Hello,

We build small outdoor machines and sell them by catalogue to farms, nurseries and small workshops. Many buyers want to mount their own sprayer, crate or tool. For them we need a remote-controlled chassis on two rubber tracks with a flat, bare deck that they can drill and weld to. We expect to sell 300 a year.

It must carry 300 kg anywhere on the deck, on feet of 100 x 100 mm or larger. The deck should be at least 1,100 x 750 mm and no higher than 500 mm. The whole machine has to pass an 1,100 mm gate, fit a 1,450 mm trailer bed and weigh under 280 kg.

Fully loaded, it should turn on the spot on concrete, climb and hold on a 10 degree ramp, and pass over 130 mm stones lying midway between the tracks. Speed should be 2.5 to 4 km/h, so the operator can walk beside it. We need half an hour of driving per charge. It works in mud and rain but isn't pressure-washed.

Our catalogue will list it as 48 V and 2.4 kW. It must take the endless track we stock as a spare, 180 mm wide, 72 mm pitch, 38 links, and our 48 V charger with its two-pin GX16 plug. Wheel and shaft bearings must be sizes any dealer holds.

It needs an emergency stop that a bystander can hit, and must stop if the radio falls silent. A dead machine must be towable.

We are a steel fabrication shop. Tooling for the whole machine may cost 10,000 dollars at most, and two people assemble it. We aim for a factory cost of about 2,400 dollars, tracks, drives and batteries included.

Regards

The designer's answer:

**What 300 kg and a turn on concrete ask**

1. **Loads.** I allow 215 kg for the machine, so it weighs 515 kg laden, or 5.05 kN. On a bump one road wheel may carry a whole side: 2.5 kN. I take the tracks' rolling loss as 13 % of the weight, 660 N. A 10 degree ramp adds 880 N. At the sprocket's 80.2 mm pitch radius (7 x 72 / 2π) that is 1,540 / 2 x 0.0802 = 62 N m a side.

2. **Footprint.** Turning on the spot scrubs the tracks sideways. With rubber gripping at 1.0, 800 mm of ground contact and tracks 750 apart, each track needs 5,050 x 0.8 / 4 / 0.75 = 1,350 N plus 330 N of rolling loss, which is 135 N m.
   - With the tracks 550 apart it would need 174 N m.
   - With sprocket and idler on the ground, contact would be 1,038 mm and the torque 167 N m.
   
   Both exceed the 160 N m found below. So the tracks stand wide, and sprocket and idler are raised to z 256.

**Two drives under a low deck**

3. **A motor for each track.** One motor with steering clutches would need a cross-drive and more fitting work. Two 1.2 kW motors steer by speed difference. Through a 28:1 worm each gives 3.8 x 28 x 0.75 = 80 N m continuously and 11.4 x 28 x 0.5 = 160 N m from rest, for 10 s. Speed is 3,000 / 28 = 107 rpm x 504 mm = 3.2 km/h.

4. **Motors lie lengthwise.** Set across, motor and brake take 200 of the 270 mm between the machine's middle and the bracket's wall. That leaves 70 for a reducer and nothing for the controls. Lengthwise, with the worm above its wheel, the motor's top is at 256 + 63 + 55 = 374. This puts the deck frame's underside at 387 and the deck at 430.

5. **Holding and towing.** At 75 % efficiency the worm can be driven backwards, so each motor has a 4 N m spring-applied brake. The ramp asks 880 x 0.0802 / 2 / 28 = 1.3 N m. A latching hand lever releases it for towing, but doesn't free the worm.

6. **Sprocket shaft.** Peak track tension is 160 / 0.0802 = 2.0 kN. Two runs 48 degrees apart pull the idler with 2 x 2.0 x cos 24 = 3.65 kN. I take 3.7 for the idler and the sprocket. The bracket's wall must stay inboard of the track. A 26 mm neck and a 14 mm plate therefore carry the UCFL205 bearing into the track's loop, 41 from the teeth's middle. Bending is 3,700 x 41 = 152 N m, or 99 MPa in the 25 mm shaft; on the wall it would be about double. With the torsion of 160 N m the shaft bears 134 MPa, and its fatigue has to be worked out. The next bearing size is 148 long and would touch the track, which wraps at a radius of 74.

**Wheels that follow the ground**

7. **One rocker a side.** Four fixed wheels would climb onto every stone, and springs would let the deck lean under an offset load. The two middle wheels hang on a rocker that swings 10 degrees each way, about 23 mm at the wheel. The outer two are fixed. The top roller sits 59 behind the pivot, because directly above it the roller would hit the pivot tube.

8. **Shared wheel parts.** All twelve free wheels use two 6204 bearings, the same seals and the same middle spacer. At 4,800 dishes a year a drawing tool pays, so road wheels are pressed dishes on a turned hub. Idler and top roller are one casting, 22 wide at the rim, running in the 26 mm gap between the track's horns.

9. **Tension.** A 35 mm square tube slides in a 45 mm one, pushed by an M16 screw. A grease cylinder would cost more and need seals. The slide goes back 60 to fit the track and forward 25 for wear. At full take-up the load's downward part gives 1,520 x 188 = 285 N m, about 75 MPa with the push included.

**Deck, frame and supply**

10. **Deck.** A plain 5 mm plate would weigh 37 kg and still need a frame. A 3 mm sheet of 22 kg lies on five rib lines 140 apart, two cross ribs and a 40 mm rim. The rear posts stand only 214 apart, inside the motors, so a horn on each drive bracket also supports the rear rib.

11. **Frame.** Each side beam is a folded 5 mm channel, 138 wide, whose ears carry the outer axles. Two 80 x 40 tubes join the beams, with bulkheads in line with their inner walls. The control box stands out 23 behind the deck, and its button 62. The drive brackets' walls therefore run back past the button, and a 40 mm square tube across their ends is the bumper. It lies 44 below the button, which stays free; only the antenna and the top 22 of the box rise above the walls. The bumper and a short piece of the same tube on the front cross tube each have a hole for the 20 mm pin of a towing bar. Dragged with blocked tracks, the bumper bends with 5,050 x 0.16 / 4 = 202 N m, about 45 MPa.

12. **Batteries.** The cost aim decides for four 12 V 20 Ah lead-acid blocks over lithium; their 27 kg fits the mass limit. They hold 960 Wh. Loaded driving takes 660 x 0.9 / 0.75 = 790 W at the motors. The tray's corners are welded over only 10 mm, so its end walls can give when the frame twists.

13. **Controls and cables.** The stop button itself cuts the contactor, both brake coils and both controllers' enable. Leads leave the tray and the control box through glands that grip them, as a lead that lies loose in a grommet can tear, short and burn. None crosses a moving joint. Board sockets differ by kind of lead, so the supply can't be plugged into a brake output.

**How each family is made**

- Beams, brackets, rocker plates, bulkheads, lugs and deck sheet: S235, laser cut and folded where needed. No dies.
- Ribs, cross tubes, posts, pedestals, guides, slides, bearing necks, bumper and towing block: stock S235 tube, sawn square.
- Deck rim and idler fork: bent flat bar.
- Wheel dishes: 4 mm DC01, drawn in one stroke.
- Idler wheels in grey iron, sprockets in ductile iron: sand cast with 3 degrees of draft, turned where they fit.
- Shafts and axles: C45, turned and ground. Hubs, spacers and pivot pins: S355, turned. Pivot tubes: S235, turned.
- Tray, control box, lid and cable plate: 2 mm DC01, folded. Hood: 1.5 mm aluminium, folded.
- Pads and gaskets: cut rubber and foam. Interface board: FR4.
- Bought: tracks, motors, reducers, brakes, bearings, seals, batteries, controllers, switches, fasteners.

**Order of assembly and service**

1. Weld side frames, cross tubes, posts, brackets, bumper and towing block; weld the deck; paint.
2. Build the wheels. Pin the rockers.
3. Fit slides and tension screws, then offer up the wheels and push the axles through.
4. Bolt on the gear motors loosely. Insert shafts and bearings, then tighten the feet. Fit the sprockets.
5. Run the slides back, lever on the tracks and tension them.
6. Fit tray, controllers, batteries and control box. Wire them and tighten the glands, the fuse last.
7. Close the hood and screw down the deck through its four holes.

For service, four screws free the deck. A shaft's end bolt comes out with the control box in place.

**Check against the brief**

- 300 kg anywhere: to be tested. I estimate 185 MPa at a corner of a deck 1,280 long, against a yield of 235; this one reaches out less. The front rib's section at its 32 mm holes over the posts must be calculated too. Smaller feet can dent the sheet between ribs. With the load at a front corner, the two front wheels carry 5,050 x 291 / 400 = 3.7 kN, of which the far side takes 1.1 at most. The near wheel then bears at least 2.6 kN, above the 2.5 of point 1. Wheels, axles, rockers and beam ears must be worked out for all that side bears if the machine weighs 250 kg, (125 + 300) x 9.81 = 4.2 kN.
- Deck 1,104 x 850 at 430, its sheet 1,100 long, in plain weldable steel, against 1,100 x 750 and 500: met. Buyers must take it off to drill or weld, as batteries and leads lie beneath.
- Length 1,295 from bumper to tracks, or 1,321 at full take-up, width 990 over the axles' domed nuts, against 1,450 and 1,100: met.
- Mass 215 kg: an estimate, to be weighed. A sum of the pieces may reach 250, which leaves 30 below the 280 for all that must still be added.
- Speed 3.2 km/h, within 2.5 to 4: met by calculation.
- Turn on the spot: 135 of 160 N m, for 10 s, or about 150 with the load over one track; to be tested. If the machine weighs 250 kg, these become 144 and 159, which leaves no margin in the second case. If hard concrete bears only under the wheels, their mean arm is 267, not 200, and the turn takes about 170 N m. A higher ratio or a stronger motor is therefore needed.
- Ramp: met by calculation with a central load, at 62 of 80 N m. With the load over one track, that side carries 79 % of the weight. Its motor then needs 1,540 x 0.79 x 0.0802 = 98 N m, above its continuous rating, so the new ratio or motor must cover that too, and be tested; its brake needs 2.0 of 4 N m. Missed with the full load at either end of the deck, so the ground contact must grow, or the client must agree that on slopes the load stands near the middle; that answer isn't in yet. On a deck 1,280 long such a load would put the centre of mass up to 300 x 609 / 515 = 355 off the middle, and on the ramp it could pass the 400 of ground contact even at rest. The deck is therefore only as long as asked, and centred, which leaves 300 x 500 / 515 = 291. The bare machine's own imbalance, with its drives at the rear, has to be added. At rest on the ramp the centre of mass stays inside the 400 if it lies below 109 / tan 10 = 618. But in a stop downhill the brakes can hold back 2 x 4 x 28 / 0.0802 = 2.8 kN, and more with the worm's friction, and still tip the machine. On the level that force can lift the far end if the centre of mass lies above 5,050 x 109 / 2,800 = 197, and the load alone puts it above 300 x 430 / 515 = 250. The brakes must bite more gently or the ground contact grow; then a full-speed stop with the load at either end is to be tested.
- Stones: met, with 154 under the clamp rods against 130. Close beside the tracks the rocker axles' nuts hang at about 90.
- Half an hour: to be tested, as lead-acid gives less than its rating at this current.
- 48 V, 2 x 1.2 = 2.4 kW, the stock track's width, pitch and links, GX16-2 charger plug, dealer bearings (6204, UCFL205): met. Whether the charger suits lead-acid, and the track's horns and windows match those drawn, must be asked of the client.
- Emergency stop: met from behind only, and missed at the front and both sides, as the one button sits on the control box's rear wall. More buttons in series with it must go at the front and both sides. At the sides only the deck's rim reaches out over the tracks, so their leads must come off with the deck and be safe from the buyers' drills and welding. How has to be worked out. Radio-loss stop: to be tested with its software, which isn't part of this design yet.
- Towing: missed. A rigid bar can be pinned to either end, but from rest the worm is close to locking: its backward efficiency is 2 - 1 / 0.5 = 0. The machine needs sprockets that uncouple from worm and brake, but only once the bar is hitched, as nothing else then holds the machine on a slope. How the bar frees them has to be worked out.
- Mud and rain: to be tested. The hood sheds splashes but isn't sealed, so that battery gas can leave.
- Assembly by two people: to be tried on the first machine.
- Cost and tooling: not costed; quotes must be held against 2,400 and 10,000 dollars before release. Lead-acid, shared wheel parts, stock tube and only one drawing tool and two casting patterns serve them.

Weak spots that stay open: the front cross tube and side beams have thin margins at the idler's full 3.7 kN and need a full stress sum, then a load test. The tension screw has no end stop and can be turned right out of its nut, so it must get one.

One more is a hazard to people. Sprocket and idler are uncovered. A guard must cover each one where the track runs on, as it can draw in a hand. The tracks also stand out past the deck, by up to 84 in front, or 109 at full take-up, and 52 behind, and run in under its edge with a gap of 30, which the guards must close too. The idler's guard has to follow its 85 mm of travel, and all must let mud out and the track on. Their shape has to be worked out.

The guards, the further stop buttons, the screw's end stop, the uncoupling sprockets, the stronger drives and the gentler brakes or longer ground contact aren't in the model that follows. I won't release it without all of them, nor before wheels, axles, rockers and beam ears are worked out for 4.2 kN.

design.py (build123d, millimetres) builds the pieces and their assembly, and ends with product, the parts list, where each made piece names the folder of its shop programs. Its other words: bodies: what moves as one, the first standing still; joins: how the copies of a body hold; joints: a tree, each at 0 in the pose drawn; stops: copies that meet at the end of a range; couples: gears, screws, belts and cables; followers: pushed along until they touch; rolls: how it runs on the floor; cables: drawn only; order: each copy with the way it comes from, and how far; show: about six seconds of the product at work; along: threaded on before the wire is fixed; carries: the load of its use; yearly: how many are made in a year; spec: the ratings, loads, sizes and flows of such a product; drives: what moves each axis; tools: tool points with their payload. Part 1 of 4:

FILE: design.py
"""Remote-controlled flat-deck carrier on two rubber tracks. +x is forward, the sprockets are at the rear."""

import math
from collections import namedtuple

from build123d import *


# ---- Track
PITCH, LINKS, TRACK_W = 72, 38, 180
TRACK_Y = 375
RAIL_W, RAIL_H = 136, 2  # the raised band that the wheels run on
BELT_T, LUG_H, LUG_SLOPE = 11, 14, 5
LUG_BAR = [(-26, 83), (-26, 72), (-3, 38), (-3, 19)]  # middle line of a lug, from its core: along, across
LUG_BAR_W, LUG_HOOK, LUG_HOOK_AT = 10, (11, 16), (7, 38)
HORN_GAP, HORN_W, HORN_L, HORN_H = 26, 16, 24, 27
WINDOW_L, WINDOW_W = 40, 24
CORE_LEAD = 66  # from the top of the sprocket forward to the first core

# ---- Running gear
WHEEL_D, WHEEL_Z = 154, 104
END_WHEEL_X, RED_WHEEL_X = 400, 133.5
UPPER_Z = 256  # sprocket, top roller and idler
SPROCKET_X, ROLLER_X, IDLER_X = -503, -59, 535
IDLER_D = 148  # also the top roller and the sprocket's root circle
PIVOT_Z, ROCKER_SWING = 178, 10

DISH_T, DISH_R, DISH_DEPTH, DISH_GAP = 4, 8, 24, 62
HUB_D, HUB_L, HUB_PLAY = 57, 78, 0.3
IDLER_RIM_W, IDLER_RIM_T, IDLER_WEB_T, IDLER_BOSS_D, IDLER_BOSS_L, IDLER_HUB_D = 22, 12, 12, 82, 52, 62
CAST_DRAFT, CAST_FILLET = 3, 3
BEARING_BORE, BEARING_D, BEARING_W, BEARING_RING_D = 20, 47, 14, 28.6  # 6204-2RS C3, pressed in with a flat punch that bears on both rings
HUB_BORE = 46.98  # 47 N7, for an outer ring that turns under its load
BEARING_GAP = 32  # between the two bearings of a wheel
CLIP_T, CLIP_GROOVE_D, CLIP_GROOVE_W = 1.75, 49.5, 1.85  # DIN 472 47 x 1.75
CLIP_B, CLIP_LUG, CLIP_GAP, CLIP_HOLE = 4.4, 6.4, 7.3, 2.5
SEAL_W = 7  # 28 x 47 x 7
SPACER_D, SPACER_BORE = 28, 20.2  # within the 6204's abutment of 25.6 to 28.6
CENTRING_D, CENTRING_W = 42, 5  # collar on the spacer between the bearings
STACK_PLAY = {"black": 1, "red": 0, "upper": 0.6}  # lets a wheel in between its plates, which the nuts then draw up; the inner rocker plate floats
AXLE_D, AXLE_THREAD, AXLE_STUB, AXLE_SHORT = 19.98, 16, 26, 1  # 20 g6 with M16 ends, whose nuts are tightened to 100 N m
RUN_OUT = 1.5  # pitches of plain shank between a thread and its shoulder
AXLE_HOLE, PIVOT_HOLE = 20.5, 20.3  # cut by laser; drilled
AXLE_WASHER = (17, 37, 3)
LEAD_IN = 0.5

# ---- Side beam
BEAM_T, BEAM_R, BEAM_W, BEAM_L, BEAM_TOP, BEAM_H = 5, 5, 138, 780, 214, 62
EAR_TIP_X, EAR_TIP_Z, EAR_LOW_Z, EAR_HEEL_X, EAR_NECK_X, EAR_NECK_R = 440, 112, 80, 362, 352, 45
SLOT_FROM, SLOT_TO, SLOT_W = -260, 235, 56
PLATE_T = 6  # rockers, bulkheads, end plates, slide caps
BULKHEAD_PLAY, BULKHEAD_SNIPE = 0.6, 8
LUG_W, FORK_GAP, FORK_T = 52, 84, 8  # lugs and forks share gap and thickness
PIVOT_TUBE_D, PIVOT_PIN_D, PIN_BEVEL, WELD_PLAY = 32, 19.97, 2, 0.3
BUSH_BORE, BUSH_D, BUSH_L, BUSH_FLANGE, BUSH_WALL = 20, 23, 21.5, 30, 1.5
BUSH_PRESS = 0.05  # a wrapped bush comes this much over its H7 bore
ROCKER_GAP, ROCKER_APEX_R, ROCKER_SLOPE = 142, 30, 26
ROCKER_END_X, ROCKER_LOW_Z, ROCKER_FOOT_X, ROCKER_ARCH_X, ROCKER_ARCH_Z = 170, 86, 96, 50, 121
STOP_L, STOP_H, STOP_T, STOP_REACH = 30, 14, 8, 105

# ---- Tensioner
GUIDE, GUIDE_WALL, GUIDE_FROM, GUIDE_TO = 45, 4.5, 184, 372
COLLAR, COLLAR_WALL, COLLAR_L = 55, 4.5, 28
PEDESTAL_W, PEDESTAL_H, PEDESTAL_WALL, PEDESTAL_L, PEDESTAL_X = 20, 40, 3, 118, 304
SLIDE, SLIDE_WALL, SLIDE_L = 35, 4, 186
CAP_PLAY, CAP_RECESS = 0.6, 3  # room for the cap's weld inside the slide
FORK_X, FORK_H, FORK_R = 432, 56, 10
SCREW_D, SCREW_L = 16, 120
TAKE_UP, LET_OFF = 25, FORK_X - GUIDE_TO  # the take-up lengthens the loop by 1.5 %
VENT_D, DRAIN_D = 5, 8

# ---- Sprocket and drive
TEETH, TOOTH_TIP_D, TOOTH_ROOT_W, TOOTH_TIP_W, TOOTH_FILLET = 7, 188, 31, 14, 5
SPROCKET_W, SPROCKET_WEB_T, SPROCKET_RIM_D = 20, 10, 120
SPROCKET_HUB_D, SPROCKET_HUB_OUT, SPROCKET_BOSS_D, SPROCKET_BOSS_OUT = 54, 30, 58, 16  # lengths count from the middle of the teeth
SPROCKET_HUB_IN = 16  # short on the inboard side, so that the bearing stands close to the teeth
EYES, EYE_CIRCLE, EYE_W, EYE_ARC, EYE_TURN = 3, 89, 23, 48, -89
SHAFT_BORE, SHAFT_D, SHAFT_COLLAR_D, SHAFT_THREAD, SHAFT_STUB = 25, 24.98, 32, 12, 24
SHAFT_FILLET = 1  # on both sides of the collar, as large as the corner of the bearing's bore takes
SLEEVE_D, SLEEVE_BORE = 33, 25.2
SHAFT_TAP, SHAFT_TAP_DEPTH = 10, 28
KEY_W, KEY_H, KEY_L, KEY_SEAT, KEY_WAY = 8, 7, 50, 4, 3.3  # DIN 6885 A
SPROCKET_KEY_L = 40  # DIN 6885 B, which bears over its whole length
SPROCKET_WASHER = (13, 35, 5)  # DIN 6340
CASTLE_H, CASTLE_FLOOR, CASTLE_CROWN, CASTLE_SLOT = 15, 10, 16, 3.5  # DIN 935 M12
SPLIT_PIN_HOLE, SPLIT_PIN_D, SPLIT_PIN_LEGS, SPLIT_PIN_EYE, SPLIT_PIN_OPEN = 3.2, 2.8, (25, 28.2), (5.6, 6.4), 60  # ISO 1234 3.2 x 25
END_WASHER = (10.5, 40, 6)
RATIO, MOTOR_RPM, MOTOR_PEAK, WORM_START = 28, 3000, 11.4, 0.5  # N m for 10 s; the worm's efficiency from rest
REDUCER_Y = 204  # size 063 worm reducer, far enough from the control box to draw the end bolt
WORM_RISE, REDUCER_FOOT, REDUCER_TOP, REDUCER_W, REDUCER_HUB_L, REDUCER_INPUT = 63, 72, 102, 103, 112, 95
REDUCER_FEET, REDUCER_FOOT_TAP = (100, 85), 20  # M8
MOTOR_D, MOTOR_L, MOTOR_FLANGE_T, MOTOR_SPIGOT, MOTOR_PCD, MOTOR_SHAFT = 110, 158, 12, 95, 130, 19  # 110 frame
MOTOR_OUTLETS, MOTOR_BOX_OUT = (103, 117, 131, 145), 68  # Hall, U, V, W
BRAKE_D, BRAKE_L, BRAKE_PCD, BRAKE_FLANGE, BRAKE_DISC, BRAKE_PLATE, BRAKE_GAP, BRAKE_BORE = 87, 42.3, 72, 6, 6, 5, 0.2, 14
BRAKE_LEAD, BRAKE_LEAD_RISE = 26, 30  # along the body; degrees above level
LEVER_AT, LEVER_W, LEVER_T, LEVER_GAP, LEVER_PIN, LEVER_REACH, LEVER_SWING = 33, 10, 3, 3.5, 6, 100, 12  # the brake's hand release
UNIT_L, UNIT_W, UNIT_BOLTS, UNIT_FLANGE, UNIT_HUB, UNIT_MID, UNIT_H = 130, 68, 99, 14, 27, 16, 35.8  # UCFL205
UNIT_SEAT, UNIT_RING_D, UNIT_RING_L, UNIT_OUTER_W, UNIT_CORNER = 52, 33.7, 34.1, 17, 1
UNIT_THREAD, UNIT_BOLT_L, UNIT_BOLT_HEAD = 14, 30, 8  # DIN 7984, tightened to 90 N m; the track's horns pass over the low heads

# ---- Frame
CROSS_X, CROSS_W, CROSS_H, CROSS_WALL = 350, 80, 40, 3
CROSS_TOP = BEAM_TOP - BEAM_R - BEAM_T  # the tube's end lies wholly on the flat of the beam's web, with land for the weld all round
POST, POST_WALL, POST_CAP_T = 40, 2, 12
BRACKET_T, BRACKET_R, BRACKET_Y, BRACKET_IN, BRACKET_REAR, BRACKET_NOSE, BRACKET_TOP = 8, 10, 278, 80, -620, -320, 296  # the rear end lies behind the stop button
NECK_D, NECK_WALL, NECK_L = 70, 6, 26  # tube that carries the flanged bearing into the track's loop
NECK_PLATE_W, NECK_PLATE_T = 84, 14
REST_W = 50  # top of the bracket's horn, which the welding jig sets level with the post caps
BUMPER, BUMPER_WALL, TOWING_BLOCK_L, TOWING_HOLE = 40, 3, 80, 21  # for a 20 mm pin

# ---- Deck
DECK_L, DECK_W, DECK_X, DECK_TOP, DECK_T, DECK_R, DECK_INSET = 1104, 850, 0, 430, 3, 30, 2  # no longer than asked, and centred, so that a load at its end tips the machine less
RIM_H, RIM_T = 40, 4
DECK_HOLE_D = 32
REAR_HOLES, FRONT_HOLES = (-346, 107), (369, 224)
CROSS_RIB_W, CROSS_RIB_WALL = 50, 3
LONG_RIB_W, LONG_RIB_WALL, LONG_RIB_YS = 20, 1.5, range(-280, 281, 140)

# ---- Battery tray, hood and control box
SHEET_T, SHEET_R, CORNER_GAP = 2, 2, 0.5
TRAY_Z, TRAY_H, TRAY_PLAY, TRAY_LIP, TRAY_LIP_CUT, TRAY_SCREWS, TRAY_HOLE = 160, 76, 4, 34, 28, (664, 90), 8
TRAY_SEAM, TRAY_SEAM_R = 10, 2  # MIG weld low on each corner, short so that the end walls give when the frame twists
HOOD_T, HOOD_H, HOOD_LIFT, HOOD_LAP, HOOD_SCREWS, HOOD_SCREW_Z = 1.5, 152, 3, 10, 300, 225  # lift: over the tray's lips; lap: over the cable plate
CABLE_PLATE_TOP, CABLE_PLATE_GLANDS = 280, ("feed", "switched", "minus", "right signal", "left signal")
LEADS_AT, LEADS_TAB, LEADS_PITCH, LEADS_NOTCH = (-211, 270), (70, 96), 25, 51  # x, z on each side wall of the tray, where four glands grip the motor's leads
RIVET_NUT_HOLE, RIVET_NUT_HEAD = 9, (13, 1.5)  # M6
BATTERY, BATTERY_X, BATTERY_PLAY, BATTERY_POLE_Y, PAD_T = (77, 181, 170), 118, 8, 70, 3  # 6-DZM-20
CHOCK_L, CHOCK_FOOT, CHOCK_H = 176, 25, 26
CUSHION, CUSHION_Z = (150, 20, 6), 215  # foam, squeezed by a third: it takes up the batteries' tolerance
CLAMP_W, CLAMP_T, ROD_SPAN, ROD_L = 30, 6, 346, 200
P_CLIP_XS = (-100, 40)  # along the clamp
POLE_D, POLE_H = 14, 12
CONTROLLER, CONTROLLER_AT, CONTROLLER_SCREWS, EAR_T = (150, 84, 45), (-200, 45), 166, 4
CONTROLLER_PORTS = {"signal": -62, "hall": -42, "u": -20, "v": 0, "w": 20, "plus": 42, "minus": 64}
FUSE, FUSE_X, FUSE_POLES, FUSE_SCREWS = (30, 80, 22), -84, 56, 96
BOX_L, BOX_W, BOX_H, BOX_X, BOX_LIP, LID_LIP = 180, 220, 130, -485, 18, 16
BOX_SCREWS, LID_SCREWS = (120, 188), (130, 242)
LID_PLAY, GASKET, GASKET_W = 2, (184, 233, 3), 14  # the lid stops on its nuts, with the foam squeezed by a third
# places in the box: x, y on its floor, or y, z on an end wall
CONTACTOR, CONTACTOR_AT, CONTACTOR_POLES, CONTACTOR_SCREWS = (42, 58), (45, -39), 24, 54
CONVERTER, CONVERTER_AT, CONVERTER_SCREWS = (58, 54, 22), (-45, 38), 68
FUSE_BOX, FUSE_BOX_AT, FUSE_BOX_SCREWS = (44, 46, 22), (-25, -43), 60
BOARD, BOARD_AT, BOARD_SCREWS, STANDOFF_H = (90, 84, 1.6), (38, 44), (80, 74), 8
BOARD_PLUGS = {"power": (-39, 0), "receiver": (-39, 18), "right signal": (18, -3), "left signal": (18, 23),
               "coil": (-22, -16), "stop": (-22, 36), "right brake": (-2, -16), "left brake": (-2, 36), "precharge": (-25, -36)}
JST_PITCH = {"PH": 2, "XH": 2.5, "VH": 3.96}
# JST series and pins: each kind of lead has a socket that no other kind fits
BOARD_SOCKETS = {"power": ("VH", 2), "receiver": ("XH", 6), "right signal": ("XH", 5), "left signal": ("XH", 5),
                 "coil": ("PH", 2), "stop": ("XH", 4), "right brake": ("XH", 2), "left brake": ("XH", 2), "precharge": ("XH", 3)}
END_PIN = {name: JST_PITCH[series] * (pins - 1) / 2 for name, (series, pins) in BOARD_SOCKETS.items()}  # from the socket's middle
RECEIVER, RECEIVER_AT = (47, 15, 26), (10, 88)
STOP_AT, ISOLATOR_AT, SOCKET_AT, ANTENNA_AT = (52, 80), (-52, 72), (0, 46), (0, 100)
ANTENNA_D, ANTENNA_OUT, ANTENNA_H = 10, 30, 80
ISOLATOR_POLES, ISOLATOR_DEEP, ISOLATOR_TURN, STOP_TRAVEL = 26, 37, 90, 5
GLANDS = {"feed": (-65, 72), "switched": (-39, 65), "minus": (-6, 52), "right signal": (41, 52), "left signal": (67, 52),
          "right brake": (28, 96), "left brake": (67, 96)}
GLAND_D, GLAND_THREAD, GLAND_H, GLAND_BORE = 16, 8, 22, 8
GLAND_HOLE, STOP_HOLE, ISOLATOR_HOLE, SOCKET_HOLE, ANTENNA_HOLE = 16.3, 22.3, 20.3, 16.2, 6.5

# ---- Cable clip, bought
P_CLIP_D = 7  # diameter of the cable, pipe or hose that it holds
P_CLIP_W = 12  # width of the steel band
P_CLIP_T = 0.8  # thickness of the band
P_CLIP_LINER = 1.5  # thickness of the rubber under the band
P_CLIP_BEND = 1.5  # inner radius of the upper leg's bend
P_CLIP_HOLE = 5.3  # screw hole
P_CLIP_HX = 12.0  # from the bundle's axis to the screw
P_CLIP_END = 18.0  # from the bundle's axis to the legs' end
P_CLIP_RUN = 4.36  # straight rubber on the lower leg
P_CLIP_ARC = 278  # how far the rubber goes round the loop
P_CLIP_WIDE = 14.4  # width over the rubber

# ---- Fasteners, by thread
THREAD_PITCH = {3: 0.5, 4: 0.7, 5: 0.8, 6: 1, 8: 1.25, 10: 1.5, 12: 1.75, 14: 2, 16: 2}
CLEAR = {3: 3.2, 4: 4.5, 5: 5.5, 6: 6.6, 8: 9, 12: 13.5, 16: 17.5}
FLATS = {6: 10, 8: 13, 10: 16, 12: 18, 16: 24}
HEX_HEAD = {6: 4, 8: 5.3, 10: 6.4, 16: 10}
NUT_H = {6: 5.2, 16: 14.8}
CAP_HEAD = {4: (7, 3), 8: (13, 6), 12: (18, 10), 14: (21, 10)}  # head and key; the M14 has the low head of DIN 7984
BUTTON_HEAD = {3: (5.7, 1.65, 2), 4: (7.6, 2.2, 2.5), 5: (9.5, 2.75, 3)}
CLINCH = {4: (5.4, 7.9, 2), 5: (6.4, 8.7, 2), 6: (8.7, 11, 4)}  # shank, body, height
THIN_NUT_H, STANDOFF_D = 8, 4.2
WASHER = {5: (5.3, 10, 1), 6: (6.4, 12, 1.6), 12: (13, 24, 2.5), 16: (17, 30, 3)}

# ---- Sizes that follow
SIDES = (-1, 1)  # right, left
CORD = TEETH * PITCH / (2 * math.pi) - IDLER_D / 2  # depth of the steel cords under the running face
PEAK_TORQUE = round(MOTOR_PEAK * RATIO * WORM_START)
CROSS_L = 2 * TRACK_Y - BEAM_W
BULKHEAD_X = CROSS_X - CROSS_W / 2  # in line with the cross tube's inner wall
DECK_UNDER = DECK_TOP - DECK_T - RIM_H
POST_L = DECK_UNDER - POST_CAP_T - CROSS_TOP
CROSS_RIB_L = DECK_W - 2 * RIM_T
RIB_DRAINS = CROSS_RIB_L - 50
LONG_RIB_L = FRONT_HOLES[0] - REAR_HOLES[0] - CROSS_RIB_W
REAR_END_RIB_L = REAR_HOLES[0] - CROSS_RIB_W / 2 - (DECK_X - DECK_L / 2 + RIM_T)
FRONT_END_RIB_L = DECK_X + DECK_L / 2 - RIM_T - (FRONT_HOLES[0] + CROSS_RIB_W / 2)
RIB_Z = DECK_UNDER + RIM_H / 2
POSTS = [(x, s * y) for x, y in (REAR_HOLES, FRONT_HOLES) for s in SIDES]
SHELF_Z = UPPER_Z - REDUCER_FOOT
SHELF_FRONT = -CROSS_X - CROSS_W / 2
TRAY_L, TRAY_W, PACK_L = 2 * CROSS_X - CROSS_W - TRAY_PLAY, BATTERY[1] + BATTERY_PLAY + 2 * SHEET_T, 4 * BATTERY[0] + BATTERY_PLAY
TRAY_TOP = CROSS_TOP + RIVET_NUT_HEAD[1] + SHEET_T
HOOD_L, HOOD_W = [size + 2 * (CLINCH[5][2] + HOOD_T) for size in (TRAY_L, TRAY_W)]
HOOD_TOP = TRAY_TOP + HOOD_LIFT + HOOD_H
TRAY_FLOOR = TRAY_Z + SHEET_T
BATTERY_TOP = TRAY_FLOOR + PAD_T + BATTERY[2]
CLAMP_TOP = BATTERY_TOP + PAD_T + CLAMP_T
P_CLIP_RISE, P_CLIP_LEGS = P_CLIP_D / 2 + P_CLIP_LINER + P_CLIP_T, 2 * P_CLIP_T + 0.2
LID_TOP = BOX_H + CLINCH[4][2] + SHEET_T
BATTERY_XS = [BATTERY_X + (k - 1.5) * BATTERY[0] for k in range(4)]
WORM_Z, MOTOR_X = UPPER_Z + WORM_RISE, SPROCKET_X + REDUCER_INPUT
SHAFT_IN = REDUCER_Y - REDUCER_HUB_L / 2 + AXLE_SHORT  # the drive shaft's inboard end
NECK_BORE = NECK_D - 2 * NECK_WALL  # the eyes at both ends match it, so that water runs out
UNIT_Y = BRACKET_Y + NECK_L + NECK_PLATE_T  # the flanged bearing's back
SPROCKET_HUB_L = SPROCKET_HUB_IN + SPROCKET_HUB_OUT
SLEEVE_FROM, SLEEVE_TO = REDUCER_Y + REDUCER_HUB_L / 2, UNIT_Y + UNIT_H - UNIT_RING_L
SHAFT_COLLAR_FROM = UNIT_Y + UNIT_H - SHAFT_IN
SHAFT_COLLAR_TO = TRACK_Y - SPROCKET_HUB_IN - SHAFT_IN
SHAFT_SEAT_TO = SHAFT_COLLAR_TO + SPROCKET_HUB_L - AXLE_SHORT
SHAFT_PIN_AT = SHAFT_SEAT_TO + AXLE_SHORT + SPROCKET_WASHER[2] + CASTLE_FLOOR + CASTLE_SLOT / 2
SPROCKET_KEY_Y = TRACK_Y + SPROCKET_HUB_OUT - (AXLE_SHORT + SPROCKET_KEY_L) / 2  # just clear of the washer, which keeps it in
SHAFT_KEYS = (REDUCER_Y - SHAFT_IN, SPROCKET_KEY_Y + (KEY_L - KEY_W - SPROCKET_KEY_L) / 2 - SHAFT_IN)  # middles of the keyways; the outer one runs out at the seat's end
SPROCKET_TURN = 90 - math.degrees((CORE_LEAD - PITCH / 2) / (IDLER_D / 2 + CORD))  # a tooth stands in the first window
SCREW_TIP = FORK_X - SLIDE_L + CAP_RECESS
WELD_NUT_X = GUIDE_FROM - PLATE_T
COLLAR_Z, SLIDE_CAP_Z = UPPER_Z + (GUIDE - COLLAR) / 2 + COLLAR_WALL, UPPER_Z - CAP_PLAY / 2  # both lie by their weight when they are welded
BEARING_OUT = BEARING_GAP / 2 + BEARING_W
INSIDE = {"black": BEAM_W / 2 - BEAM_T, "red": ROCKER_GAP / 2, "upper": FORK_GAP / 2}  # half the room between the plates that carry an axle
OUTSIDE = {"black": BEAM_W / 2, "red": ROCKER_GAP / 2 + PLATE_T, "upper": FORK_GAP / 2 + FORK_T}
SHOULDER = {kind: OUTSIDE[kind] - STACK_PLAY[kind] / 2 - AXLE_SHORT for kind in OUTSIDE}  # from an axle's middle to its threaded ends
BASE = (Align.CENTER, Align.CENTER, Align.MIN)


# ---- Sketches that several pieces share
def half_section(points, rounds=(), radius=0):
    """A section to revolve about z, from (radius, z) corners; those listed in rounds get the radius."""
    with BuildSketch() as section:
        with BuildLine():
            Polyline(*points, close=True)
        make_face()
        if rounds:
            fillet([v for v in section.vertices() if any(math.dist((v.X, v.Y), points[k]) < 1e-6 for k in rounds)], radius)
    return Plane.XZ * section.sketch


def mirrored(points):
    """Corners above z = 0, followed by their mirror images."""
    return [*points, *[(r, -z) for r, z in reversed(points)]]


def channel(width, height, t, r):
    """A bent U that stands on the x axis."""
    with BuildSketch() as section:
        with Locations((0, height)):
            RectangleRounded(width, 2 * height, r + t)
            RectangleRounded(width - 2 * t, 2 * height - 2 * t, r, mode=Mode.SUBTRACT)
        Rectangle(width, height, align=(Align.CENTER, Align.MIN), mode=Mode.INTERSECT)
    return section.sketch


def tube_radius(wall):
    return 1.5 * wall


def box_section(w, h, wall):
    with BuildSketch() as section:
        RectangleRounded(w, h, tube_radius(wall))
        RectangleRounded(w - 2 * wall, h - 2 * wall, tube_radius(wall) - wall, mode=Mode.SUBTRACT)
    return section.sketch


def oval_flange(width, hole):
    """The flanged bearing's outline, with its two bolt holes on the x axis."""
    r, end, far = width / 2, (UNIT_L - UNIT_BOLTS) / 2, UNIT_BOLTS / 2
    lean = (r - end) / far
    touch = [(r * lean, r * math.sqrt(1 - lean**2)), (far + end * lean, end * math.sqrt(1 - lean**2))]
    with BuildSketch() as flange:
        with BuildLine():
            Polyline(*[(x * i, y * j) for i, j, way in ((1, 1, 1), (1, -1, -1), (-1, -1, 1), (-1, 1, -1)) for x, y in touch[::way]], close=True)
        make_face()
        Circle(r)
        with GridLocations(UNIT_BOLTS, 0, 2, 1):
            Circle(end)
            Circle(hole / 2, mode=Mode.SUBTRACT)
    return flange.sketch


def grid(spans, at=(0, 0)):
    return [(at[0] + i * spans[0] / 2, at[1] + j * spans[1] / 2) for i in SIDES for j in SIDES]


def across(span, at):
    return [(at[0], at[1] + s * span / 2) for s in SIDES]


def stub(shoulder, thread, length):
    """Corners of a threaded end above a shoulder, up to the axis."""
    r, lead, end = thread / 2, 0.75 * THREAD_PITCH[thread], shoulder + length
    return [(r, shoulder), (r, end - lead), (r - lead, end), (0, end)]


# ---- Deck
def make_deck_sheet():
    with BuildPart() as sheet:
        with BuildSketch():
            RectangleRounded(DECK_L - 2 * DECK_INSET, DECK_W - 2 * DECK_INSET, DECK_R - DECK_INSET)
            with Locations(*[(x - DECK_X, y) for x, y in POSTS]):
                Circle(DECK_HOLE_D / 2, mode=Mode.SUBTRACT)
        extrude(amount=DECK_T)
    return sheet.part


def make_deck_rim():
    with BuildPart() as rim:
        with BuildSketch():
            RectangleRounded(DECK_L, DECK_W, DECK_R)
            RectangleRounded(DECK_L - 2 * RIM_T, DECK_W - 2 * RIM_T, DECK_R - RIM_T, mode=Mode.SUBTRACT)
            split(bisect_by=Plane.XZ)  # the halves meet at the middle of each end
        extrude(amount=RIM_H / 2, both=True)
    return rim.part


def make_cross_rib(hole_y):
    with BuildPart() as rib:
        extrude(Plane.XZ * box_section(CROSS_RIB_W, RIM_H, CROSS_RIB_WALL), CROSS_RIB_L / 2, both=True)
        with Locations(*across(2 * hole_y, (0, 0))):
            Cylinder(CLEAR[12] / 2, RIM_H, mode=Mode.SUBTRACT)
            Cylinder(DECK_HOLE_D / 2, RIM_H, align=BASE, mode=Mode.SUBTRACT)  # the socket passes here
        with Locations(*[(0, s * RIB_DRAINS / 2, -RIM_H / 2) for s in SIDES]):
            Cylinder(DRAIN_D / 2, 4 * CROSS_RIB_WALL, mode=Mode.SUBTRACT)  # for rain that comes in by the deck's holes
    return rib.part


def make_rear_rib():
    return make_cross_rib(REAR_HOLES[1])


def make_front_rib():
    return make_cross_rib(FRONT_HOLES[1])


def make_long_rib(length=LONG_RIB_L):
    with BuildPart() as rib:
        extrude(Plane.YZ * box_section(LONG_RIB_W, RIM_H, LONG_RIB_WALL), length / 2, both=True)
        with Locations((0, 0, -RIM_H / 2)):
            Cylinder(VENT_D / 2, 4 * LONG_RIB_WALL, mode=Mode.SUBTRACT)
    return rib.part


def make_rear_end_rib():
    """Carries a long rib on from the cross rib to the rim."""
    return make_long_rib(REAR_END_RIB_L)


def make_front_end_rib():
    return make_long_rib(FRONT_END_RIB_L)


# ---- Frame
def make_side_beam():
    """Origin in the middle of the top face."""
    edge = [(BEAM_L / 2, BEAM_TOP), (BEAM_L / 2, BEAM_TOP - BEAM_R - BEAM_T - 2), (EAR_TIP_X, EAR_TIP_Z), (EAR_TIP_X, EAR_LOW_Z), (EAR_HEEL_X, EAR_LOW_Z), (EAR_NECK_X, BEAM_TOP - BEAM_H)]
    edge = [(x, z - BEAM_TOP) for x, z in edge]
    with BuildPart() as beam:
        extrude(Plane.YZ * Rot(0, 0, 180) * channel(BEAM_W, BEAM_TOP - EAR_LOW_Z, BEAM_T, BEAM_R), EAR_TIP_X, both=True)
        with BuildSketch(Plane.XZ) as side:
            with BuildLine():
                Polyline(*edge, *[(-x, z) for x, z in reversed(edge)], close=True)
            make_face()
            fillet([v for v in side.vertices() if math.isclose(abs(v.X), EAR_NECK_X)], EAR_NECK_R)
            fillet([v for v in side.vertices() if v.Y < EAR_TIP_Z - BEAM_TOP + 1 and abs(v.X) > EAR_HEEL_X - 1], 6)
            with Locations(*[(s * END_WHEEL_X, WHEEL_Z - BEAM_TOP) for s in SIDES]):
                Circle(AXLE_HOLE / 2, mode=Mode.SUBTRACT)
            with Locations((0, PIVOT_Z - BEAM_TOP)):
                Circle((PIVOT_TUBE_D + WELD_PLAY) / 2, mode=Mode.SUBTRACT)
        extrude(amount=BEAM_W, both=True, mode=Mode.INTERSECT)
        with BuildSketch():
            with Locations(((SLOT_FROM + SLOT_TO) / 2, 0)):
                SlotOverall(SLOT_TO - SLOT_FROM, SLOT_W)  # the top roller dips into it
        extrude(amount=-BEAM_T, mode=Mode.SUBTRACT)
    return beam.part


def make_bulkhead():
    """Closes the beam at a cross tube and carries the outer web's load over to it. Origin in the middle of the top edge."""
    with BuildPart() as bulkhead:
        with BuildSketch() as outline:
            Rectangle(BEAM_W - 2 * BEAM_T - BULKHEAD_PLAY, BEAM_H - BEAM_T, align=(Align.CENTER, Align.MAX))
            chamfer(outline.vertices().group_by(Axis.Y)[-1], BULKHEAD_SNIPE)  # clear of the beam's bends
        extrude(amount=PLATE_T)
    return bulkhead.part


def make_pivot_tube():
    r, bore, end = PIVOT_TUBE_D / 2, BUSH_D / 2, BEAM_W / 2
    with BuildPart() as tube:
        revolve(half_section(mirrored([(bore, end - 1), (bore + 1, end), (r - LEAD_IN, end), (r, end - LEAD_IN)])))
    return tube.part


def make_roller_lug():
    """Origin on the axle."""
    with BuildPart() as lug:
        with BuildSketch():
            Circle(LUG_W / 2)
            Rectangle(LUG_W, UPPER_Z - BEAM_TOP, align=(Align.CENTER, Align.MAX))
            Circle(AXLE_HOLE / 2, mode=Mode.SUBTRACT)
        extrude(amount=FORK_T)
    return lug.part


def make_rocker_stop():
    with BuildPart() as stop:
        with BuildSketch():
            RectangleRounded(STOP_L, STOP_H, 2)
        extrude(amount=STOP_T)
    return stop.part


def make_cross_tube():
    """The tray hangs on the side toward +x."""
    with BuildPart() as tube:
        extrude(Plane.XZ * box_section(CROSS_W, CROSS_H, CROSS_WALL), CROSS_L / 2, both=True)
        with Locations(*across(TRAY_SCREWS[1], (CROSS_X - TRAY_SCREWS[0] / 2, 0))):
            Cylinder(RIVET_NUT_HOLE / 2, CROSS_H, align=BASE, mode=Mode.SUBTRACT)
    return tube.part


def make_sawn_tube(w, h, wall, length):
    with BuildPart() as tube:
        extrude(box_section(w, h, wall), length)
    return tube.part


def make_post():
    return make_sawn_tube(POST, POST, POST_WALL, POST_L)


def make_post_cap():
    with BuildPart() as cap:
        with BuildSketch():
            RectangleRounded(POST, POST, tube_radius(POST_WALL))
            Circle(12 / 2, mode=Mode.SUBTRACT)  # M12
        extrude(amount=POST_CAP_T)
    return cap.part


def make_bumper(length=2 * BRACKET_Y):
    """Lies along y; the fork of a towing bar is pinned through the hole in its middle."""
    with BuildPart() as bumper:
        extrude(Plane.XZ * box_section(BUMPER, BUMPER, BUMPER_WALL), length / 2, both=True)
        Cylinder(TOWING_HOLE / 2, 2 * BUMPER, mode=Mode.SUBTRACT)
    return bumper.part


def make_towing_block():
    """A short piece of the bumper's tube, so that the same bar fits in front."""
    return make_bumper(TOWING_BLOCK_L)


def bracket_holes(side):
    return [(x - SPROCKET_X, y) for x, y in grid(BOX_SCREWS, (BOX_X, 0)) if y * side > 0]


def make_drive_bracket(side):
    """A shelf for the reducer, and a wall for the bearing neck whose horn bears the deck's rear rib. Origin under the sprocket's axis, on the shelf's face."""
    rear, front, nose = BRACKET_REAR - SPROCKET_X, SHELF_FRONT - SPROCKET_X, BRACKET_NOSE - SPROCKET_X
    top, ledge, rest = BRACKET_TOP - SHELF_Z, CROSS_TOP - SHELF_Z, DECK_UNDER - SHELF_Z
    with BuildPart() as bracket:
        extrude(Plane.YZ * Pos(0, -BRACKET_T) * channel(2 * BRACKET_Y, rest + BRACKET_T, BRACKET_T, BRACKET_R), nose, both=True)
        split(bisect_by=Plane((0, side * BRACKET_IN, 0), z_dir=(0, side, 0)))
        with BuildSketch(Plane.XZ) as wall:
            with BuildLine():
                Polyline((rear, -BRACKET_T), (front, -BRACKET_T), (front, ledge), (nose, ledge), (nose, rest), (nose - REST_W, rest), (front - REST_W / 2, top), (rear, top), close=True)
            make_face()
            fillet(wall.vertices().group_by(Axis.Y)[-2], 20)
            fillet(wall.vertices().group_by(Axis.Y)[-1], 3)
            with Locations((0, REDUCER_FOOT)):
                Circle(NECK_BORE / 2, mode=Mode.SUBTRACT)
        extrude(amount=BRACKET_Y, both=True, mode=Mode.INTERSECT)
        with Locations(*grid(REDUCER_FEET, (0, side * REDUCER_Y))):
            Hole(CLEAR[8] / 2)
        with Locations(*bracket_holes(side)):
            Hole(CLEAR[6] / 2)
    return bracket.part


def make_right_bracket():
    return make_drive_bracket(-1)


def make_left_bracket():
    return make_drive_bracket(1)


def make_bearing_neck():
    with BuildPart() as neck:
        Cylinder(NECK_D / 2, NECK_L, align=BASE)
        Hole(NECK_BORE / 2)
    return neck.part


def make_bearing_plate():
    """The flanged bearing's seat on the end of the neck, faced and tapped after welding."""
    with BuildPart() as plate:
        extrude(oval_flange(NECK_PLATE_W, UNIT_THREAD), NECK_PLATE_T)  # M14, at the UCFL205's spacing
        Hole(NECK_BORE / 2)
    return plate.part


# ---- Rocker
def make_rocker_plate():
    """Origin on the pivot."""
    slope = math.radians(ROCKER_SLOPE)
    apex = ROCKER_APEX_R / math.cos(slope)
    low, arch = ROCKER_LOW_Z - PIVOT_Z, ROCKER_ARCH_Z - PIVOT_Z
    edge = [(ROCKER_END_X, apex - ROCKER_END_X * math.tan(slope)), (ROCKER_END_X, low), (ROCKER_FOOT_X, low), (ROCKER_ARCH_X, arch)]
    with BuildPart() as plate:
        with BuildSketch() as outline:
            with BuildLine():
                Polyline((0, apex), *edge, *[(-x, z) for x, z in reversed(edge)], close=True)
            make_face()
            for (x, z), radius in zip([(0, apex), *edge], (ROCKER_APEX_R, 25, 3, 6, 100)):
                fillet([v for v in outline.vertices() if math.dist((abs(v.X), v.Y), (x, z)) < 1e-6], radius)
            Circle(PIVOT_HOLE / 2, mode=Mode.SUBTRACT)
            with Locations(*[(s * RED_WHEEL_X, WHEEL_Z - PIVOT_Z) for s in SIDES]):
                Circle(AXLE_HOLE / 2, mode=Mode.SUBTRACT)
        extrude(amount=PLATE_T)
    return plate.part


def pivot_pin_profile():
    r, end = PIVOT_PIN_D / 2, OUTSIDE["red"]
    return [(0, -end), (r - PIN_BEVEL, -end), (r, PIN_BEVEL - end), (r, end - LEAD_IN), (r - LEAD_IN, end), *stub(end, AXLE_THREAD, AXLE_STUB)]


def make_pivot_pin():
    """The bevelled end is welded flush into the outer plate."""
    with BuildPart() as pin:
        revolve(half_section(pivot_pin_profile()))
    return pin.part


# ---- Wheels
def dish_section(inside=0):
    """The outer face of a dish, or with inside = DISH_T the inner one, as a full body."""
    r = WHEEL_D / 2 - inside
    return half_section([(0, inside), (r, inside), (r, DISH_DEPTH), (0, DISH_DEPTH)], [1], DISH_R + DISH_T - inside)


def make_wheel_dish():
    with BuildPart() as dish:
        revolve(dish_section())
        revolve(dish_section(DISH_T), mode=Mode.SUBTRACT)
        Hole((HUB_D + HUB_PLAY) / 2)
    return dish.part


def hub_bore():
    """One bore for both bearings and both seals. Each circlip's groove is placed by its inner flank, which the bearing pushes the clip against."""
    r, groove, end, flank = HUB_BORE / 2, CLIP_GROOVE_D / 2, HUB_L / 2, BEARING_GAP / 2 - CLIP_T
    return half_section(mirrored([(r, flank), (groove, flank), (groove, flank + CLIP_GROOVE_W), (r, flank + CLIP_GROOVE_W), (r, end - 1), (r + 1, end), (0, end)]))


def make_wheel_hub():
    with BuildPart() as hub:
        Cylinder(HUB_D / 2, HUB_L)
        chamfer(hub.edges().filter_by(GeomType.CIRCLE), LEAD_IN)
        revolve(hub_bore(), mode=Mode.SUBTRACT)
    return hub.part


def idler_section(stock=0):
    """Half section of the casting; stock lies on the tread and on the hub's ends."""
    lean = math.tan(math.radians(CAST_DRAFT))
    end, boss, web, rim = HUB_L / 2 + stock, IDLER_BOSS_L / 2, IDLER_WEB_T / 2, IDLER_RIM_W / 2
    hub_r, boss_r, rim_r, r = IDLER_HUB_D / 2, IDLER_BOSS_D / 2, IDLER_D / 2 - IDLER_RIM_T, IDLER_D / 2 + stock
    upper = [(0, end), (hub_r - (end - boss) * lean, end), (hub_r, boss), (boss_r - (boss - web) * lean, boss), (boss_r, web), (rim_r - 4, web), (rim_r + 1, rim), (r, rim)]
    points = [*upper, *([(r + rim * lean, 0)] if stock else []), *[(x, -z) for x, z in reversed(upper)]]
    return half_section(points, [k for n in (2, 3, 4, 5, 6) for k in (n, len(points) - 1 - n)], CAST_FILLET)


def make_idler_wheel():
    with BuildPart() as wheel:
        revolve(idler_section())
        chamfer([e for e in wheel.edges().filter_by(GeomType.CIRCLE) if math.isclose(e.radius, IDLER_D / 2)], 1)
        revolve(hub_bore(), mode=Mode.SUBTRACT)
    return wheel.part


def axle_profile(kind):
    r, end = AXLE_D / 2, SHOULDER[kind]
    return [(r, end - LEAD_IN), (r - LEAD_IN, end), *stub(end, AXLE_THREAD, AXLE_STUB)]


def make_axle(kind):
    with BuildPart() as axle:
        revolve(half_section(mirrored(axle_profile(kind))))
    return axle.part


def make_beam_axle():
    return make_axle("black")


def make_rocker_axle():
    return make_axle("red")


def make_idler_axle():
    return make_axle("upper")


def make_spacer(length, outside=SPACER_D, bore=SPACER_BORE):
    with BuildPart() as spacer:
        Cylinder(outside / 2, length, align=BASE)
        Hole(bore / 2)
        chamfer(spacer.edges().filter_by(GeomType.CIRCLE), LEAD_IN)
    return spacer.part


def make_bearing_spacer():
    """Until the axle is in, the collar lies in the hub's bore and holds the spacer where the axle's tip finds it."""
    with BuildPart() as spacer:
        add(make_spacer(BEARING_GAP))
        with Locations((0, 0, BEARING_GAP / 2)):
            Cylinder(CENTRING_D / 2, CENTRING_W)
            Hole(SPACER_BORE / 2)
        chamfer([e for e in spacer.edges().filter_by(GeomType.CIRCLE) if math.isclose(e.radius, CENTRING_D / 2)], LEAD_IN)
    return spacer.part


def make_outer_spacer(kind):
    return make_spacer(INSIDE[kind] - STACK_PLAY[kind] / 2 - BEARING_OUT)


def make_beam_spacer():
    return make_outer_spacer("black")


def make_rocker_spacer():
    return make_outer_spacer("red")


def make_idler_spacer():
    return make_outer_spacer("upper")


# ---- Tensioner
def make_guide():
    return make_sawn_tube(GUIDE, GUIDE, GUIDE_WALL, GUIDE_TO - GUIDE_FROM)


def make_guide_collar():
    return make_sawn_tube(COLLAR, COLLAR, COLLAR_WALL, COLLAR_L)


def make_pedestal():
    return make_sawn_tube(PEDESTAL_W, PEDESTAL_H, PEDESTAL_WALL, PEDESTAL_L)


def make_slide():
    return make_sawn_tube(SLIDE, SLIDE, SLIDE_WALL, SLIDE_L)


def make_end_plate():
    with BuildPart() as plate:
        with BuildSketch():
            RectangleRounded(COLLAR, COLLAR, tube_radius(COLLAR_WALL))
            Circle(CLEAR[SCREW_D] / 2, mode=Mode.SUBTRACT)
        extrude(amount=PLATE_T)
    return plate.part


def make_slide_cap():
    with BuildPart() as cap:
        with BuildSketch():
            RectangleRounded(*[SLIDE - 2 * SLIDE_WALL - CAP_PLAY] * 2, tube_radius(SLIDE_WALL) - SLIDE_WALL)
        extrude(amount=PLATE_T)
    return cap.part


def make_idler_fork():
    """The base lies on z = 0, the axle runs along x."""
    reach = IDLER_X - FORK_X
    with BuildPart() as fork:
        extrude(Plane.XZ * channel(FORK_GAP + 2 * FORK_T, reach + FORK_H, FORK_T, FORK_R), FORK_H / 2, both=True)
        with BuildSketch(Plane.YZ):
            Rectangle(FORK_H, reach, align=(Align.CENTER, Align.MIN))
            with Locations((0, reach)):
                Circle(FORK_H / 2)
                Circle(AXLE_HOLE / 2, mode=Mode.SUBTRACT)
        extrude(amount=FORK_GAP, both=True, mode=Mode.INTERSECT)
        Hole(VENT_D / 2)  # vents the slide
    return fork.part

# ---- Sprocket and drive shaft
def sprocket_casting(stock=0):
    """A tooth points along +x, and +z is outboard; stock lies on the hub's ends."""
    lean, root, rim, web = math.tan(math.radians(CAST_DRAFT)), IDLER_D / 2, SPROCKET_W / 2, SPROCKET_WEB_T / 2
    foot, end, boss = math.sqrt(root**2 - (TOOTH_ROOT_W / 2) ** 2), SPROCKET_HUB_OUT + stock, SPROCKET_BOSS_D / 2
    with BuildPart() as casting:
        with BuildSketch() as outline:
            Circle(root)
            with PolarLocations(0, TEETH):
                Polygon((foot, -TOOTH_ROOT_W / 2), (TOOTH_TIP_D / 2, -TOOTH_TIP_W / 2), (TOOTH_TIP_D / 2, TOOTH_TIP_W / 2), (foot, TOOTH_ROOT_W / 2), align=None)
            fillet([v for v in outline.vertices() if any(e.geom_type == GeomType.LINE and e.distance_to(v) < 1e-6 for e in outline.edges())], TOOTH_FILLET)
        extrude(amount=rim, taper=CAST_DRAFT)
        recess = [(0, web), (SPROCKET_RIM_D / 2 - 2, web), (SPROCKET_RIM_D / 2 + 2, rim), (0, rim)]
        revolve(half_section(recess, [1], CAST_FILLET), mode=Mode.SUBTRACT)
        hub = [(0, 0), (EYE_CIRCLE / 2, 0), (EYE_CIRCLE / 2, web), (boss, web), (boss - (end - web) * lean / 2, end), (0, end)]
        revolve(half_section(hub, [3], CAST_FILLET))
        with BuildSketch():
            for k in range(EYES):
                SlotArc(CenterArc((0, 0), EYE_CIRCLE / 2, EYE_TURN + 360 / EYES * k - EYE_ARC / 2, EYE_ARC), EYE_W)
        extrude(amount=rim, taper=-CAST_DRAFT, mode=Mode.SUBTRACT)
        mirror(about=Plane.XY)
        split(bisect_by=Plane.XY.offset(-SPROCKET_HUB_IN - stock))
    return casting.part


def make_sprocket():
    r, bore, end, step, back = SPROCKET_HUB_D / 2, SHAFT_BORE / 2, SPROCKET_HUB_OUT, SPROCKET_BOSS_OUT, -SPROCKET_HUB_IN
    with BuildPart() as sprocket:
        add(sprocket_casting())
        revolve(half_section([(r, step), (r + 5, step), (r + 5, end), (r - 1, end), (r, end - 1)]), mode=Mode.SUBTRACT)
        mouth = [(0, back), (bore + SHAFT_FILLET, back), (bore, back + SHAFT_FILLET)]  # clears the fillet at the shaft's collar
        revolve(half_section([*mouth, (bore, end - 1), (bore + 1, end), (0, end)]), mode=Mode.SUBTRACT)
        Box(bore + KEY_WAY, KEY_W, 2 * end, align=(Align.MIN, Align.CENTER, Align.CENTER), mode=Mode.SUBTRACT)
    return sprocket.part


def shaft_profile():
    r, collar = SHAFT_D / 2, SHAFT_COLLAR_D / 2
    return [(0, 0), (r - 1, 0), (r, 1), (r, SHAFT_COLLAR_FROM), (collar - LEAD_IN, SHAFT_COLLAR_FROM), (collar, SHAFT_COLLAR_FROM + LEAD_IN),
            (collar, SHAFT_COLLAR_TO - LEAD_IN), (collar - LEAD_IN, SHAFT_COLLAR_TO), (r, SHAFT_COLLAR_TO), (r, SHAFT_SEAT_TO - 1), (r - 1, SHAFT_SEAT_TO),
            *stub(SHAFT_SEAT_TO, SHAFT_THREAD, SHAFT_STUB)]


def make_drive_shaft():
    """From the inboard end outward; the keys lie toward +x."""
    with BuildPart() as shaft:
        revolve(half_section(shaft_profile(), [3, 8], SHAFT_FILLET))
        with BuildSketch(Plane.YZ.offset(SHAFT_BORE / 2 - KEY_SEAT)):
            with Locations(*[(0, z) for z in SHAFT_KEYS]):
                SlotOverall(KEY_L, KEY_W, rotation=90)
        extrude(amount=KEY_H, mode=Mode.SUBTRACT)
        Cylinder(SHAFT_TAP / 2, SHAFT_TAP_DEPTH, align=BASE, mode=Mode.SUBTRACT)  # M10
        Cylinder((SHAFT_TAP - THREAD_PITCH[SHAFT_TAP]) / 2, SHAFT_TAP_DEPTH + 5, align=BASE, mode=Mode.SUBTRACT)
        with Locations((0, 0, SHAFT_PIN_AT)):
            Cylinder(SPLIT_PIN_HOLE / 2, SHAFT_D, rotation=(0, 90, 0), mode=Mode.SUBTRACT)
    return shaft.part


def make_shaft_sleeve():
    """The end bolt clamps the reducer's hollow output, this sleeve and the flanged bearing's ring against the shaft's collar."""
    return make_spacer(SLEEVE_TO - SLEEVE_FROM, SLEEVE_D, SLEEVE_BORE)


def make_end_washer():
    with BuildPart() as washer:
        Cylinder(END_WASHER[1] / 2, END_WASHER[2], align=BASE)
        Hole(END_WASHER[0] / 2)
    return washer.part


# ---- Tray, hood, control box and board
def tray_nuts():
    """Thread and place of each clinch nut in the tray's floor."""
    x, y = CONTROLLER_AT
    return [*[(5, (x + i * CONTROLLER_SCREWS / 2, s * y)) for s in SIDES for i in SIDES], *[(5, at) for at in across(FUSE_SCREWS, (FUSE_X, 0))],
            *[(6, (BATTERY_X + i * ROD_SPAN / 2, 0)) for i in SIDES]]


def hat(width, height, lip):
    """A sheet U whose edges are turned outward."""
    bend = SHEET_T + SHEET_R
    with BuildSketch() as section:
        add(Pos(width / 2 - SHEET_T + 2 * lip, height) * Rot(0, 0, 180) * channel(4 * lip, 2 * bend, SHEET_T, SHEET_R))
        with Locations((0, height - bend)):
            Rectangle(width / 2 + lip, bend, align=Align.MIN, mode=Mode.INTERSECT)
        mirror(about=Plane.YZ)
        add(channel(width, height - bend, SHEET_T, SHEET_R))
    return section.sketch


def make_tray():
    """Hangs by its lips on the cross tubes. The side walls are welded to the end walls; water leaves at the reliefs below the seams."""
    inset = SHEET_T + SHEET_R + CORNER_GAP
    with BuildPart() as tray:
        extrude(Plane.XZ * hat(TRAY_L, TRAY_TOP - TRAY_Z, TRAY_LIP), TRAY_W / 2 - inset, both=True)
        chamfer([e for e in tray.edges().filter_by(Axis.Z) if abs(e.center().X) > TRAY_L / 2 + TRAY_LIP - 1], TRAY_LIP_CUT)
        extrude(Plane.YZ * channel(TRAY_W, TRAY_H, SHEET_T, SHEET_R), TRAY_L / 2 - inset, both=True)
        with Locations(*[(i * (TRAY_L - SHEET_T) / 2, 0, inset) for i in SIDES]):
            Box(SHEET_T, TRAY_W, TRAY_SEAM, align=BASE)  # the walls meet at the seams, whose beads are left off
        fillet([e for e in tray.edges().filter_by(Axis.X) if math.dist((abs(e.center().Y), e.center().Z), (TRAY_W / 2 - inset, inset + TRAY_SEAM)) < 1e-6], TRAY_SEAM_R)
        with Locations(*[(0, s * (TRAY_W - SHEET_T) / 2, inset) for s in SIDES]):
            Box(TRAY_L - 2 * (SHEET_T + CORNER_GAP), SHEET_T, TRAY_SEAM, align=BASE)
        with Locations(*grid(TRAY_SCREWS)):
            Hole(TRAY_HOLE / 2)
        for thread, at in tray_nuts():
            with Locations(at):
                Hole(CLINCH[thread][0] / 2)
        leads = (LEADS_AT[0], LEADS_AT[1] - TRAY_Z)
        with BuildSketch(Plane.XZ.offset(TRAY_W / 2), Plane.XZ.offset(SHEET_T - TRAY_W / 2)), Locations(leads):
            RectangleRounded(*LEADS_TAB, 8)  # closes the hood's notch
        extrude(amount=-SHEET_T)
        with BuildSketch(Plane.XZ):
            with Locations(*grid([LEADS_PITCH] * 2, leads)):
                Circle(GLAND_HOLE / 2)
            with Locations((0, HOOD_SCREW_Z - TRAY_Z)), GridLocations(HOOD_SCREWS, 0, 2, 1):
                Circle(CLINCH[5][0] / 2)
        extrude(amount=TRAY_W, both=True, mode=Mode.SUBTRACT)
    return tray.part


def make_cable_plate():
    """Closes the rear end under the hood and carries the glands; the tray's rear screws hold its foot. Origin under its front face."""
    width, foot = TRAY_W - 2 * CORNER_GAP, TRAY_LIP + SHEET_T
    with BuildPart() as plate:
        extrude(Plane.XZ * Pos(-foot, 0) * channel(2 * foot, CABLE_PLATE_TOP - TRAY_TOP, SHEET_T, SHEET_R), width / 2, both=True)
        split(bisect_by=Plane.YZ.offset(-foot))
        chamfer(plate.edges().filter_by(Axis.Z).group_by(Axis.X)[0], TRAY_LIP_CUT)  # clear of the posts
        with Locations(*across(TRAY_SCREWS[1], ((TRAY_L - TRAY_SCREWS[0]) / 2 - SHEET_T, 0))):
            Hole(TRAY_HOLE / 2)
        with BuildSketch(Plane.YZ):
            with Locations(*[(GLANDS[name][0], SHELF_Z + GLANDS[name][1] - TRAY_TOP) for name in CABLE_PLATE_GLANDS]):
                Circle(GLAND_HOLE / 2)
        extrude(amount=-SHEET_T, mode=Mode.SUBTRACT)
    return plate.part


def make_hood():
    """Laps the tray's walls and covers every 48 V terminal; the batteries' gas leaves at the open corners. It lies on its top face."""
    inset = HOOD_T + SHEET_R + CORNER_GAP
    with BuildPart() as hood:
        extrude(Plane.XZ * channel(HOOD_L, HOOD_H, HOOD_T, SHEET_R), HOOD_W / 2 - inset, both=True)
        extrude(Plane.YZ * channel(HOOD_W, HOOD_H, HOOD_T, SHEET_R), HOOD_L / 2 - inset, both=True)
        with Locations(*[(i * (HOOD_L - HOOD_T) / 2, 0, inset) for i in SIDES]):
            Box(HOOD_T, HOOD_W, HOOD_H - inset, align=BASE)
        with Locations(*[(0, s * (HOOD_W - HOOD_T) / 2, inset) for s in SIDES]):
            Box(HOOD_L - 2 * (HOOD_T + CORNER_GAP), HOOD_T, HOOD_H - inset, align=BASE)
        with Locations(((HOOD_T - HOOD_L) / 2, 0, HOOD_TOP - CABLE_PLATE_TOP + HOOD_LAP)):
            Box(HOOD_T, HOOD_W, HOOD_H, align=BASE, mode=Mode.SUBTRACT)  # the rear wall ends above the glands
        with BuildSketch(Plane.XZ):
            SlotCenterPoint((LEADS_AT[0], HOOD_H), (LEADS_AT[0], HOOD_TOP - LEADS_AT[1] - LEADS_PITCH / 2), LEADS_NOTCH)
            with Locations((0, HOOD_TOP - HOOD_SCREW_Z)), GridLocations(HOOD_SCREWS, 0, 2, 1):
                Circle(CLEAR[6] / 2)  # M5, with play for the bends
        extrude(amount=HOOD_W, both=True, mode=Mode.SUBTRACT)
    return hood.part


def make_battery_pad():
    with BuildPart() as pad:
        with BuildSketch():
            RectangleRounded(PACK_L - BATTERY_PLAY, BATTERY[1], 5)
        extrude(amount=PAD_T)
    return pad.part


def make_clamp_strip():
    with BuildPart() as strip:
        with BuildSketch():
            RectangleRounded(PACK_L - BATTERY_PLAY, CLAMP_W, 5)
        extrude(amount=PAD_T)
    return strip.part


def make_battery_cushion():
    """Drawn at its free thickness."""
    with BuildPart() as cushion:
        with BuildSketch():
            RectangleRounded(*CUSHION[:2], 3)
        extrude(amount=CUSHION[2])
    return cushion.part


def make_battery_chock():
    """An angle whose back, on x = 0, faces the end battery; the clamp rod passes through its foot."""
    with BuildPart() as chock:
        extrude(Plane.XZ * Pos(CHOCK_FOOT, 0) * channel(2 * CHOCK_FOOT, CHOCK_H, SHEET_T, SHEET_R), CHOCK_L / 2, both=True)
        split(bisect_by=Plane.YZ.offset(CHOCK_FOOT), keep=Keep.BOTTOM)
        with Locations(((ROD_SPAN - PACK_L) / 2, 0)):
            Hole(CLEAR[6] / 2)
    return chock.part


def make_battery_clamp():
    with BuildPart() as clamp:
        with BuildSketch():
            RectangleRounded(ROD_SPAN + 24, CLAMP_W, 5)
            with GridLocations(ROD_SPAN, 0, 2, 1):
                Circle(TRAY_HOLE / 2, mode=Mode.SUBTRACT)
            with Locations(*[(x, 0) for x in P_CLIP_XS]):
                Circle(5 / 2, mode=Mode.SUBTRACT)  # M5
        extrude(amount=CLAMP_T)
    return clamp.part


BOX_UNIT_SCREWS = [*across(CONTACTOR_SCREWS, CONTACTOR_AT), *across(CONVERTER_SCREWS, CONVERTER_AT), *across(FUSE_BOX_SCREWS, FUSE_BOX_AT)]


def make_control_box():
    """Origin in the middle of the floor's underside. The end walls lap the side walls."""
    inset = SHEET_T + SHEET_R + CORNER_GAP  # the corner seams and reliefs are filled with sealant after coating, which is left off
    with BuildPart() as box:
        extrude(Plane.XZ * channel(BOX_L, BOX_H, SHEET_T, SHEET_R), BOX_W / 2 - inset, both=True)
        with Locations(*[(i * (BOX_L - SHEET_T) / 2, 0, inset) for i in SIDES]):
            Box(SHEET_T, BOX_W, BOX_H - inset, align=BASE)
        extrude(Plane.YZ * hat(BOX_W, BOX_H, BOX_LIP), BOX_L / 2 - inset, both=True)
        with BuildSketch(Plane.YZ):
            add(hat(BOX_W, BOX_H, BOX_LIP))
            Rectangle(2 * BOX_W, 2 * inset, mode=Mode.SUBTRACT)
        extrude(amount=BOX_L / 2 - SHEET_T - CORNER_GAP, both=True)
        for d, places in ((CLINCH[6][0], grid(BOX_SCREWS)), (CLINCH[4][0], BOX_UNIT_SCREWS), (STANDOFF_D, grid(BOARD_SCREWS, BOARD_AT)), (CLINCH[4][0], grid(LID_SCREWS))):
            with Locations(*places):
                Hole(d / 2)
        with BuildSketch(Plane.YZ.offset(-BOX_L / 2)):
            for at, d in ((STOP_AT, STOP_HOLE), (ISOLATOR_AT, ISOLATOR_HOLE), (SOCKET_AT, SOCKET_HOLE), (ANTENNA_AT, ANTENNA_HOLE)):
                with Locations(at):
                    Circle(d / 2)
        extrude(amount=SHEET_T, mode=Mode.SUBTRACT)
        with BuildSketch(Plane.YZ.offset(BOX_L / 2)):
            with Locations(*GLANDS.values()):
                Circle(GLAND_HOLE / 2)
        extrude(amount=-SHEET_T, mode=Mode.SUBTRACT)
    return box.part


def make_box_lid():
    """Origin in the middle of the top face; the lips shed rain over the end walls."""
    with BuildPart() as lid:
        extrude(Plane.XZ * Rot(0, 0, 180) * channel(BOX_L + 2 * (SHEET_T + SHEET_R + LID_PLAY), LID_LIP, SHEET_T, SHEET_R), BOX_W / 2 + BOX_LIP, both=True)
        with Locations(*grid(LID_SCREWS)):
            Hole(CLEAR[5] / 2)
    return lid.part


def make_lid_gasket():
    """Drawn at its free thickness."""
    with BuildPart() as gasket:
        with BuildSketch():
            RectangleRounded(*GASKET[:2], 3)
            RectangleRounded(GASKET[0] - 2 * GASKET_W, GASKET[1] - 2 * GASKET_W, 3, mode=Mode.SUBTRACT)
        extrude(amount=GASKET[2])
    return gasket.part


def make_interface_board():
    with BuildPart() as board:
        with BuildSketch():
            Rectangle(*BOARD[:2])
            with Locations(*grid(BOARD_SCREWS)):
                Circle(CLEAR[3] / 2, mode=Mode.SUBTRACT)
        extrude(amount=BOARD[2])
    return board.part
